A design school's soft-robotics studio needs a soft pneumatic bending actuator in the form of a kite-shaped leaf. It builds the leaves itself, for teaching and exhibitions. The leaf lies on a table. When air is let in, its pointed tip rises and the leaf curls up; when the air is let out, it lies flat again.

Visitors touch it, so the moving body must be soft throughout, with a smooth top that wipes clean. They should also be able to see the air passages at work. Use is indoors at room temperature, a few slow strokes a minute, with the pose sometimes held.

The studio compares outlines and air patterns, so a new version must not wait for new tooling. This is a middle-priced piece: hand work is acceptable, waste is not.

Air comes from a 60 mL syringe, by hand or in a syringe pump. The supply line ends in a male Luer lock to ISO 80369-7. Someone will sooner or later empty the whole syringe into a leaf.

The studio has casting benches with vacuum degassing, printers, a laser cutter, a small mill and lathe, sewing machines and hand tools. It buys from ordinary suppliers of plastics, rubber, textiles, metals, fittings and adhesives.

| Item | Target or limit |
|---|---|
| Yearly volume | 20 |
| Curl, tip upward | flat to 80 degrees |
| Curl speed | 30 degrees a second |
| Payload near the tip | 1 g |
| Tip height at 50 degrees, inlet end held on the table | at least 50 mm |
| Size when flat, without air line | at most 170 x 100 x 10 mm |
| Mass with fittings | at most 40 g |
| Air pressure | at most 50 kPa |
| Whole 60 mL syringe emptied in | no burst |

**Design reasoning**

**What the leaf has to lift**

To leave the table, the leaf works mostly against its own weight. I take a kite 150 mm long and 90 mm wide, inside the limits, and count the bending about a crosswise line 63 mm from the inlet edge. Beyond that line lie about 20 g of rubber, with their centre 28 mm away: 0.020 x 9.81 x 28 = 5.5 N mm. The payload sits on the solid tip at 128 mm and adds 0.001 x 9.81 x 65 = 0.6 N mm. Lifting off from flat therefore takes about 6 N mm. I rate the curl at 9 N mm, with a peak of 10, because the rubber's own spring also resists.

**Buried chambers or separate bellows**

A row of separate bellows bends at lower pressure, but the slots between them break the smooth top, and their thin upright walls need a shaped mould. I bury the chambers in a continuous slab instead. One open bag would be simpler still, but it would balloon with nothing tying top to bottom.

A 7 mm channel runs down the middle, and nine pairs of ribs branch from it. The ribs lie crosswise, so the leaf bends along its length. They follow the outline: the longest spans 53 mm near the side corners, the shortest 14 mm. The walls between them are 2.7 to 3.8 mm thick beside the channel and thicken outward, because the ribs taper.

**Which side keeps its length**

A pressurised chamber bends the leaf only if one face stretches more than the other. The tip must rise, so the underside stretches and the roof keeps its length. Cloth in the roof would do that, but it would hide the air passages. A firmer clear silicone does it and stays transparent.

The base sheet is 1.5 mm thick, the chamber layer 3 mm and the roof 2.5 mm. Sheet and chamber layer are Shore A 15, with 0.24 MPa at 100% strain; the roof is Shore A 50, with 1.4 MPa. At the 63 mm line the sheet has 111 mm² of section, the walls 44 mm² and the roof 140 mm². At equal strain the roof pulls with 1.4 x 140 = 196 N, and the soft layers with 0.24 x 155 = 37 N.

Weighted in this way, the neutral axis lies 5.05 mm above the underside. The air pushes at 3 mm, so its lever is 2.05 mm. On a chamber section of 43 x 3 = 129 mm², 36 kPa gives 0.036 x 129 x 2.05 = 9.5 N mm.

One grade throughout would bring the axis down to 3.46 mm and the lever to 0.46 mm. Even 40 kPa would then give only 0.04 x 129 x 0.46 = 2.4 N mm on the unswollen section, well short of the 6 needed.

Hardness figures scatter between makers, so I buy both grades by their stress at 100% strain. Both are platinum-cure silicones of one family, so that they cure onto each other.

**Cut sheets, no mould**

The obvious way to make a chambered slab is to pour it over a fishbone core. That saves a piece and a bond, but every new pattern needs a new core. At 20 leaves a year and with changing patterns, I cast level sheets and cut them by laser. A new version is then a new cutting file.

This asks for layers of constant thickness and for chambers that go right through theirs. The fishbone is cut before the outline, while the sheet still holds the layer. The price is a third layer, a second bond film and ash to wash off.

All layers are cut and bonded flat. The curved shape is the 50 degree working curl under air, so the vented leaf springs back flat.

**Keeping the air in**

The roof's bonded rim is about 3 mm at its narrowest, beside the ribs near the tip. The edges toward the tip bulge by 0.7 mm to keep it so wide. Each wall ties the roof to the sheet. At the widest chambers it carries 0.04 x 9.3 / 2.7 = 0.14 MPa on average at 40 kPa, and more at its end. The wall ends are therefore rounded to 1 mm, so that no corner starts to peel.

The roof is cut slightly smaller than the chamber layer, by 0.75 mm a side at the corners, so a small error in laying it does not leave it overhanging.

**The air inlet**

A 3 x 1.5 mm silicone tube lies in a slot 4 mm wide in the chamber layer. It goes 12 mm in and ends in the open channel, 5 mm past the adhesive, so the adhesive cannot easily close its bore. The adhesive grips 7.6 mm of tube, or 72 mm². The air pushes the tube out with only 0.04 x 7.1 = 0.3 N.

The connector is a bought polypropylene female Luer lock to ISO 80369-7, which takes the supply line's male one. Its 2.4 mm barb stretches the 1.5 mm bore by 60%, against a push of 0.04 x 4.5 = 0.2 N. It is the only hard part, and it stays outside the leaf. There is no wire, sensor or valve on board.

**Metering by volume**

The chambers hold nearly 7 mL at rest. I estimate that 23 mL pushed from the syringe gives 50 degrees, and 36 mL gives 80. Soft rubber swells at nearly constant pressure past the working curl, so pressure cannot set the angle there. The syringe's travel can, and a pump needs a limit on its fill time.

A full curl at 30 degrees a second takes 2.7 s, or 36 / 2.7 = 13 mL a second. Through the connector's 1.1 mm bore that is 14 m/s, which costs well under 1 kPa.

**Building and repair**

The base sheet is laid on a level plate with two dowels. Fresh soft silicone, 0.2 mm thick, is rolled onto the chamber body, which is laid on and cured under a flat weight. Once that film has cured, the top of the chamber body is coated too, and the roof is laid on and cured in the same way. The floppy layers cling to transfer cards, which fit over the dowels.

The tube goes in next, wet with adhesive behind its first 5 mm, and more adhesive follows round it and over the blunt end. That comes after the films have cured, because it can stop a platinum cure. The connector is pushed on last. Connector and tube end can be renewed; a leaf torn inside is replaced.

**Check against the brief**

- **Volume and new versions:** met. 20 a year from cast sheet, with no tooling for each pattern.
- **Soft body, smooth top, visible passages:** met, with a clear roof and no slots. The layers' edges leave steps round the rim, the adhesive stands 0.6 mm proud at the inlet end, and the roof swells by an estimated 1 mm under air.
- **Curl to 80 degrees:** to be tested. The estimate is 39 to 40 kPa.
- **Speed:** to be tested. The air line allows it, but the return relies on the rubber's spring.
- **Payload of 1 g:** to be tested. The sum gives 9.5 N mm against 6, without the leaf's own stiffness. That has to be worked out on the swollen section, up to the full curl, before release.
- **Tip height:** to be tested with the curl. By geometry at 50 degrees it is 67 mm with the bend spread from 22 to 112 mm, and 58 mm if only the 77 mm between the first and last ribs bends.
- **Size:** met. 150 x 90 mm, and 8 mm thick at the inlet adhesive with both bond films, against 170 x 100 x 10 mm.
- **Mass:** met, at an estimated 34 g against 40: 33 for the leaf, 1 for tube and connector.
- **Pressure:** to be tested. The estimate of 40 kPa leaves 10 kPa in hand.
- **Whole syringe:** to be tested. I expect about 4.5-fold stretch at worst, in a grade that tears at 7-fold.
- **Repeated strokes and held pose:** not shown. Silicone slowly lets air through and can take a set, so a leaf has to be cycled and then held at full curl, to see how far it sinks and whether it lies flat afterwards.
- **Waste:** not shown. Cured offcuts cannot be recast, so the kites have to be nested on the sheet and the loss worked out.

The weak spots follow from these choices. The margin over the 9 N mm rating is thin, and a softer batch of the roof's grade would use it up, so each batch's stress at 100% strain has to be measured before it is cut. The underside swells by an estimated 14 mm at the longest rib in the working curl. A leaf left loose also lifts its inlet end by some 8 mm. The bond between the two grades alone holds the roof down against the air, so an offcut pair is peeled before each lot, and every leaf is inflated under water.

design.py (build123d, millimetres) builds the pieces and their assembly, and ends with product, the parts list, where each made piece names the folder of its shop programs. Its other words: bodies: what moves as one, the first standing still; joins: how the copies of a body hold; joints: a tree, each at 0 in the pose drawn; flexible: thin and springy; couples: gears, screws, belts and cables; order: each copy with the way it comes from, and how far; show: about six seconds of the product at work; stands: false if it is held, hung or bolted down; mounted: what a wall, door or bench holds; tube: a soft hose that may be pinched shut; flexes: a piece that bends as the hinge; in_place: wound, tied or threaded where it sits; yearly: how many are made in a year; spec: the ratings, loads, sizes and flows of such a product; drives: what moves each axis; tools: tool points with their payload.

FILE: design.py
"""Kite-shaped soft pneumatic bending actuator: a fishbone of air chambers between flat, bonded layers of silicone."""

import math

from build123d import *


# The leaf's sizes are those of its free state, which is flat: s runs along it from the inlet edge, y across.
SHEET_T = 1.5
CHAMBER_H, ROOF_T = 3, 2.5

# A grade of unpigmented platinum-cure silicone is (Shore A, MPa at 100% strain); both are of one family, so that they cure together.
SOFT = (15, 0.24)  # base sheet and chamber body, which the air stretches; 600% at break or more
FIRM = (50, 1.4)  # the roof is the strain-limiting layer: it keeps its length, so the leaf curls upward about it
GRADES = {"Base sheet": SOFT, "Chamber body": SOFT, "Roof": FIRM}

# A layer is (height of its underside, thickness).
SHEET = (0, SHEET_T)
BODY = (SHEET_T, CHAMBER_H)
ROOF = (SHEET_T + CHAMBER_H, ROOF_T)

# An outline is (s, width) at the blunt end, at the side corners and at the tip.
LENGTH = 150
BODY_FROM, BODY_CORNER = 6, 78
SHEET_OUTLINE = [(0, 20), (79, 90), (LENGTH, 0.5)]
BODY_OUTLINE = [(BODY_FROM, 12), (BODY_CORNER, 72), (131, 3)]
ROOF_OUTLINE = [(7.5, 11), (BODY_CORNER, 70.5), (129.5, 2)]
# How far the long edges curve inward, before and behind the side corners
SHEET_HOLLOWS = [1.2, 0.5]
BODY_HOLLOWS = [1.2, -0.7]  # toward the tip the edges are a little full, which leaves a bonded rim of about 3 at the least

# Air chambers, cut through the chamber body: a channel, and ribs square to it as (s, span, width)
CHANNEL_FROM, CHANNEL_W = 14, 7
RIBS = [(38, 14, 2.5), (45, 21, 5), (54, 32, 6), (64, 43, 8), (76, 53, 11), (88, 44, 8), (98, 34, 6), (107, 25, 5), (115, 14, 4)]
RIB_TAPER = 0.85  # share of a rib's width that is left at its ends
END_R_PER_W = 0.3
ROOT_R = 1  # the walls between the ribs end round, so that no corner starts to peel

# The working pose. Its curl is elastic and comes from the air alone: nothing is cast, cut or bonded curled, and the vented leaf is flat in any attitude.
CURL = 50  # from the inlet end to the tip
CURL_AT, CURL_R = 67, 104  # its middle, and its radius at the underside
CURL_CENTRE = Vector(0, 0, CURL_R)
# The air also swells the chambers, at the longest rib by some 1 in the roof and 14 in the sheet; the layers are drawn without it
# The swollen sheet fills the gap under the curl and lies on the mat up to s = 78, under the centre of mass, so the leaf stands without its tube.
# Left loose, the curl also lifts the inlet end by some 8; here that end lies on the mat

# Air tube, its slot in the chamber body, and the adhesive that beds it there and covers the blunt end
TUBE_D, TUBE_BORE = 3, 1.5
TUBE_IN = 12  # its end stands free in the channel, 5 beyond the adhesive
SLOT_W, SLOT_CHAMFER = 4, 0.5  # the tube slides in with 0.5 to spare at each side, and the bond films add 0.2 above and below
TUBE_LEAD = 16  # straight, from its inner end
TUBE_BENDS = [(160, 7), (34, -56)]  # (radius, angle): it sags to the mat, then rises to the supply
TUBE_TAIL = 16
SEAL_T, SEAL_TO, SEAL_R = 0.6, 13, 1.2
SEAL_PLAY = 0.04

# Connector for the supply: female Luer lock, ISO 80369-7, with a barb for 1/16 inch tube
LUER_MOUTH_D, LUER_TAPER, LUER_DEPTH = 4.3, 0.06, 8
LUER_D, LUER_L = 6.5, 11
LUG_SPAN, LUG_W, LUG_T = 7.8, 3.4, 1
GRIP_AF, GRIP_L = 7, 3
BARB_D, BARB_L, STEM_D, STEM_L, STEM_BORE = 2.4, 2.5, 1.9, 5.5, 1.1
# Its flank as (radius, z), from the tip to the shoulder
BARB = [(TUBE_BORE / 2, -STEM_L), (BARB_D / 2, BARB_L - STEM_L), (STEM_D / 2, BARB_L - STEM_L), (STEM_D / 2, 0)]

# Working values
BAR = 0.4  # at the full curl; the tip lifts at 0.2 and stands in the working pose at 0.36
CURL_MOST = 80
RATED_NM, PEAK_NM = 0.009, 0.01  # all beyond the pivot takes 0.007 at most, with the payload; the mat bears what lies before it
PAYLOAD_KG = 0.001
SOLID_TIP = 128  # the load lies here; the thin flange beyond the body carries none
PIVOT = 63  # here it is counted about one crosswise line


def curl_of(layer):
    """The radius of a layer's middle plane in the working pose, and the s at which its curl begins and ends."""
    underside, thickness = layer
    radius = CURL_R - underside - thickness / 2
    half = radius * math.radians(CURL) / 2
    return radius, CURL_AT - half, CURL_AT + half


def station(layer, s, h=0.0):
    """The plane that touches a layer at s in the working pose, h above its middle: x toward the tip, z upward."""
    radius, start, end = curl_of(layer)
    on_arc = min(max(s, start), end)
    slope = (on_arc - start) / radius
    along, up = Vector(math.cos(slope), 0, math.sin(slope)), Vector(-math.sin(slope), 0, math.cos(slope))
    return Plane(CURL_CENTRE - up * (radius - h) + along * (s - on_arc), x_dir=along, z_dir=up)


def across(layer, s):
    """The plane that cuts a layer at s: x across it, y upward, z toward the tip."""
    place = station(layer, s)
    return Plane(place.origin, x_dir=(0, 1, 0), z_dir=place.x_dir)


def strip(layer, first, last, width):
    """A straight-sided length of a layer, from before its curl to behind it."""
    _, start, end = curl_of(layer)
    stops = (first, start, CURL_AT, end, last)
    low, high = ([Plane.XZ.to_local_coords(station(layer, s, side * layer[1] / 2).origin) for s in stops] for side in (-1, 1))
    with BuildPart() as band:
        with BuildSketch(Plane.XZ):
            with BuildLine():
                ThreePointArc(*low[1:4])
                ThreePointArc(*high[1:4])
                Polyline(low[1], low[0], high[0], high[1])
                Polyline(low[3], low[4], high[4], high[3])
            make_face()
        extrude(amount=width / 2, both=True)
    return band.part


def long_edges(outline, hollows):
    """The two arcs on the +y side of an outline."""
    corners = [(s, width / 2) for s, width in outline]
    with BuildLine(mode=Mode.PRIVATE):
        return [SagittaArc(a, b, -hollow) for a, b, hollow in zip(corners, corners[1:], hollows)]


def kite(layer, outline, hollows, steps=12):
    """A layer trimmed to an outline."""
    with BuildPart() as leaf:
        for edge in long_edges(outline, hollows):
            for k in range(steps + 1):
                point = edge @ (k / steps)
                with BuildSketch(across(layer, point.X)):
                    Rectangle(2 * point.Y, 2 * layer[1])
            loft()
        add(strip(layer, -1, LENGTH + 1, LENGTH), mode=Mode.INTERSECT)
    return leaf.part


def rib(span, width, last):
    """A pair of ribs about its own middle, with the rounded roots by which it opens into the channel."""
    end, stub = RIB_TAPER * width / 2, width / 2 + ROOT_R
    with BuildSketch(mode=Mode.PRIVATE) as pair:
        Polygon((width / 2, 0), (end, span / 2), (-end, span / 2), (-width / 2, 0), (-end, -span / 2), (end, -span / 2), align=None)
        fillet([corner for corner in pair.vertices() if corner.Y], END_R_PER_W * width)
        with Locations((-stub, 0)):
            Rectangle(stub if last else 2 * stub, CHANNEL_W, align=(Align.MIN, Align.CENTER))
        roots = [corner for corner in pair.vertices() if abs(corner.X) < width / 2 and math.isclose(abs(corner.Y), CHANNEL_W / 2)]
        fillet(roots, ROOT_R)
    return pair.sketch


def inlet():
    """The tube's slot with its lead-in, and the round start of the channel, about that start."""
    mouth, half = BODY_FROM - CHANNEL_FROM, SLOT_W / 2
    side = [(mouth - SLOT_CHAMFER, half + 2 * SLOT_CHAMFER), (mouth + SLOT_CHAMFER, half), (CHANNEL_W / 2, half)]
    with BuildSketch(mode=Mode.PRIVATE) as opening:
        Polygon(*[(x, -y) for x, y in side], *reversed(side), align=None)
        Circle(CHANNEL_W / 2, align=(Align.MIN, Align.CENTER))
    return opening.sketch


# The channel's straight run, and all that opens into it as (s, sketch)
CHANNEL_RUN = (CHANNEL_FROM + CHANNEL_W / 2, RIBS[-1][0])
OPENINGS = [(CHANNEL_FROM, inlet()), *((s, rib(span, width, last=s == CHANNEL_RUN[1])) for s, span, width in RIBS)]


def make_base_sheet():
    return kite(SHEET, SHEET_OUTLINE, SHEET_HOLLOWS)


def make_chamber_body():
    with BuildPart() as body:
        add(kite(BODY, BODY_OUTLINE, BODY_HOLLOWS))
        add(strip(BODY, *CHANNEL_RUN, CHANNEL_W), mode=Mode.SUBTRACT)
        for s, opening in OPENINGS:
            extrude(station(BODY, s) * opening, amount=CHAMBER_H, both=True, mode=Mode.SUBTRACT)
    return body.part


def make_roof():
    return kite(ROOF, ROOF_OUTLINE, BODY_HOLLOWS)


def tube_path():
    """The tube's centre line, from its inner end outward."""
    inner = station(BODY, BODY_FROM + TUBE_IN).origin
    with BuildLine(Plane.XZ) as path:
        heading = 180
        run = PolarLine((inner.X, inner.Z), TUBE_LEAD, heading)
        for radius, angle in TUBE_BENDS:
            run = JernArc(run @ 1, run % 1, radius, angle)
            heading += angle
        PolarLine(run @ 1, TUBE_TAIL, heading)
    return path.wire()


TUBE_END = Plane(tube_path() @ 1, x_dir=(0, 1, 0), z_dir=tube_path() % 1)


def make_air_tube():
    # Straight stock, drawn as it hangs, with its end stretched over the barb
    stretched = [(math.sqrt(r**2 + (TUBE_D**2 - TUBE_BORE**2) / 4), z) for r, z in (BARB[0], BARB[1], BARB[3])]
    with BuildPart() as tube:
        with BuildSketch(across(BODY, BODY_FROM + TUBE_IN)):
            Circle(TUBE_D / 2)
            Circle(TUBE_BORE / 2, mode=Mode.SUBTRACT)
        sweep(path=tube_path())
        for flank, mode in ((stretched, Mode.ADD), (BARB, Mode.SUBTRACT)):
            with BuildSketch(Plane(TUBE_END.origin, x_dir=TUBE_END.x_dir, z_dir=-TUBE_END.y_dir)):
                Polygon((0, -STEM_L), *flank, (0, 0), align=None)
            revolve(axis=Axis(TUBE_END.origin, TUBE_END.z_dir), mode=mode)
    return tube.part


def make_inlet_seal():
    """Adhesive, as cured: it fills the slot round the tube, covers the blunt end and closes onto the flange."""
    (s0, w0), (s1, w1) = BODY_OUTLINE[:2]
    with BuildPart() as seal:
        for s in (BODY_FROM - SEAL_T, SEAL_TO):
            width = w0 + (w1 - w0) * (s - s0) / (s1 - s0)
            with BuildSketch(across(BODY, s)):
                with Locations((0, -CHAMBER_H / 2)):
                    Rectangle(width + 2 * SEAL_T, CHAMBER_H + ROOF_T + SEAL_T, align=(Align.CENTER, Align.MIN))
        loft(ruled=True)
        foot, back = seal.faces().sort_by(Axis.Z)[0], seal.faces().sort_by(Axis.X)[-1]
        fillet(seal.edges() - foot.edges() - back.edges(), SEAL_R)
        add([make_chamber_body(), make_roof()], mode=Mode.SUBTRACT)
        with Locations(across(BODY, BODY_FROM)):
            Cylinder((TUBE_D + SEAL_PLAY) / 2, 2 * TUBE_IN, mode=Mode.SUBTRACT)
    return seal.part


def make_luer_connector():
    """Along z, the shoulder that the tube stops on at z = 0, the barb below it."""
    with BuildPart() as luer:
        with BuildSketch(Plane.XZ):
            Polygon((0, -STEM_L), *BARB, (LUER_D / 2, 0), (LUER_D / 2, LUER_L), (0, LUER_L), align=None)
        revolve(axis=Axis.Z)
        with BuildSketch():
            RegularPolygon(GRIP_AF / 2, 6, major_radius=False)
        extrude(amount=GRIP_L)
        with BuildSketch(Plane.XY.offset(LUER_L)):
            Circle(LUG_SPAN / 2)
            Rectangle(LUG_SPAN, LUG_W, mode=Mode.INTERSECT)
        extrude(amount=-LUG_T)
        with Locations((0, 0, LUER_L)):
            Cone((LUER_MOUTH_D - LUER_TAPER * LUER_DEPTH) / 2, LUER_MOUTH_D / 2, LUER_DEPTH, align=(Align.CENTER, Align.CENTER, Align.MAX), mode=Mode.SUBTRACT)
            Hole(STEM_BORE / 2)
    return luer.part


if __name__ == "__main__":
    assembly = Compound(children=[
        Location() * make_base_sheet(),  # Base sheet-1
        Location() * make_chamber_body(),  # Chamber body-1
        Location() * make_roof(),  # Roof-1
        Location() * make_air_tube(),  # Air tube-1
        Location() * make_inlet_seal(),  # Inlet seal-1
        TUBE_END.location * make_luer_connector(),  # Luer connector-1
    ])

# From flat on the mat, where the silicone's spring brings the vented leaf, to the full curl: air drives all 80 degrees.
CURL_AXIS = {"type": "hinge", "on": "inlet", "at": station(ROOF, PIVOT, -ROOF_T / 2).origin, "axis": [0, -1, 0], "range": [-CURL, CURL_MOST - CURL]}

# Supply: air through the Luer connector, metered by volume from a syringe or syringe pump, whose end of stroke is the stop.
# The chambers hold nearly 7 mL at rest. With the air's compression, emptying 23 mL into them gives the working curl, and 36 mL the full curl.
# A whole 60 mL syringe only curls the leaf on to some 115 degrees: sheet and walls are then stretched 4.5-fold at most, and tear at 7-fold.
# The pressure levels off past the working curl and cannot meter it there: a free-running pump needs a limit on its fill time.
# The supply with its valves, sensor and stop switch is a bench unit of its own; the leaf carries nothing electric.
product = {
    "name": "Soft pneumatic leaf actuator",
    "yearly": 20,
    "pieces": {
        # The three layers are cast in their GRADES: the roof firm, sheet and body soft
        "Base sheet": {"folder": "base_sheet", "material": "silicone", "shore_a": GRADES["Base sheet"][0], "finish": "clear", "flexible": True},
        "Chamber body": {"folder": "chamber_body", "material": "silicone", "shore_a": GRADES["Chamber body"][0], "finish": "#a9bbd8 translucent"},
        "Roof": {"folder": "roof", "material": "silicone", "shore_a": GRADES["Roof"][0], "finish": "clear"},
        "Air tube": {"bought": "silicone tube 3 x 1.5", "material": "silicone", "finish": "clear", "tube": TUBE_D},
        "Inlet seal": {"bought": "RTV silicone adhesive, translucent", "material": "silicone", "finish": "clear"},  # a paste, which gets its shape on the leaf
        "Luer connector": {"bought": "female Luer lock to 1/16 inch barb, ISO 80369-7", "material": "PP", "finish": "white plastic"},
    },
    "bodies": {"inlet": ["Air tube-1", "Inlet seal-1", "Luer connector-1"], "skin": ["Base sheet-1"], "walls": ["Chamber body-1"], "roof": ["Roof-1"]},
    "joins": [
        # 0.2 of fresh silicone of the soft grade, rolled onto the chamber body only, cures into both layers on the rim and on every wall; the films are not drawn
        ["Chamber body-1", "Base sheet-1", "glue"],
        ["Roof-1", "Chamber body-1", "glue"],
        ["Inlet seal-1", "Air tube-1", "glue"],  # all round, over 7.6 of its length
        ["Inlet seal-1", "Base sheet-1", "glue"],
        ["Inlet seal-1", "Chamber body-1", "glue"],
        ["Inlet seal-1", "Roof-1", "glue"],
        ["Luer connector-1", "Air tube-1", "press"],  # the 1.5 bore stretches to 2.4 over the barb
    ],
    # The leaf has one axis, and neither pin nor gear: the hinges are its layers, and the couples are the bonds that make them bend as one
    "joints": [
        {"name": "curl", "moves": "skin", "flexes": "Base sheet-1", **CURL_AXIS},
        {"name": "wall curl", "moves": "walls", "flexes": "Chamber body-1", **CURL_AXIS},
        {"name": "roof curl", "moves": "roof", "flexes": "Roof-1", **CURL_AXIS},
    ],
    "couples": [
        {"follows": "wall curl", "drive": "curl", "ratio": 1, "between": ["Chamber body-1", "Base sheet-1"]},
        {"follows": "roof curl", "drive": "wall curl", "ratio": 1, "between": ["Roof-1", "Chamber body-1"]},
    ],
    # Air in the chamber body stretches the sheet against the firm roof and lifts the tip; the silicone's spring lays it flat again.
    "drives": [{"joint": "curl", "by": ["Chamber body-1", "Base sheet-1"], "rated": RATED_NM, "peak": PEAK_NM, "speed": 30}],
    "tools": [{"on": "Base sheet-1", "at": station(SHEET, SOLID_TIP, SHEET_T / 2).origin, "payload_kg": PAYLOAD_KG}],
    # The layers are stacked flat on a level plate with two dowels. Each clings to a transfer card that is gripped by its dry edge and goes
    # over the dowels. A flat weight on spacers holds it while the film cures; then the card is peeled off
    "order": [
        {"put": ["Base sheet-1"]},  # its card below it
        {"put": ["Chamber body-1"], "from": [0, 0, 1], "travel": 60},
        {"put": ["Roof-1"], "from": [0, 0, 1], "travel": 60},  # once the first film has cured
        {"put": ["Air tube-1"], "from": [-1, 0, 0], "travel": 20},  # wet with adhesive behind its first 5
        {"put": ["Inlet seal-1"], "in_place": "poured"},  # by needle beside the tube, then over the blunt end; last, since it can stop a platinum cure
        {"put": ["Luer connector-1"], "from": TUBE_END.z_dir, "travel": 10},
    ],
    "show": [{"move": {"curl": -35}, "seconds": 1.5}, {"move": {"curl": CURL_MOST - CURL}, "seconds": 3}, {"move": {"curl": 0}, "seconds": 1.5}],
    # Nothing is bolted down: the leaf lies loose on the mat, and a hand or the supply's outlet holds the end of its tube
    "stands": False,
    "mounted": ["Luer connector-1"],
    "spec": {
        "grams": 34,  # an estimate: 33 for the leaf, 1 for tube and connector
        # The chambers are a dead end and vent through the inlet; "out" is the last rib
        "flows": [{"of": "air", "bar": BAR, "in": TUBE_END.origin + TUBE_END.z_dir * (LUER_L - 1), "out": station(BODY, RIBS[-1][0]).origin, "bore": 1}],
    },
}
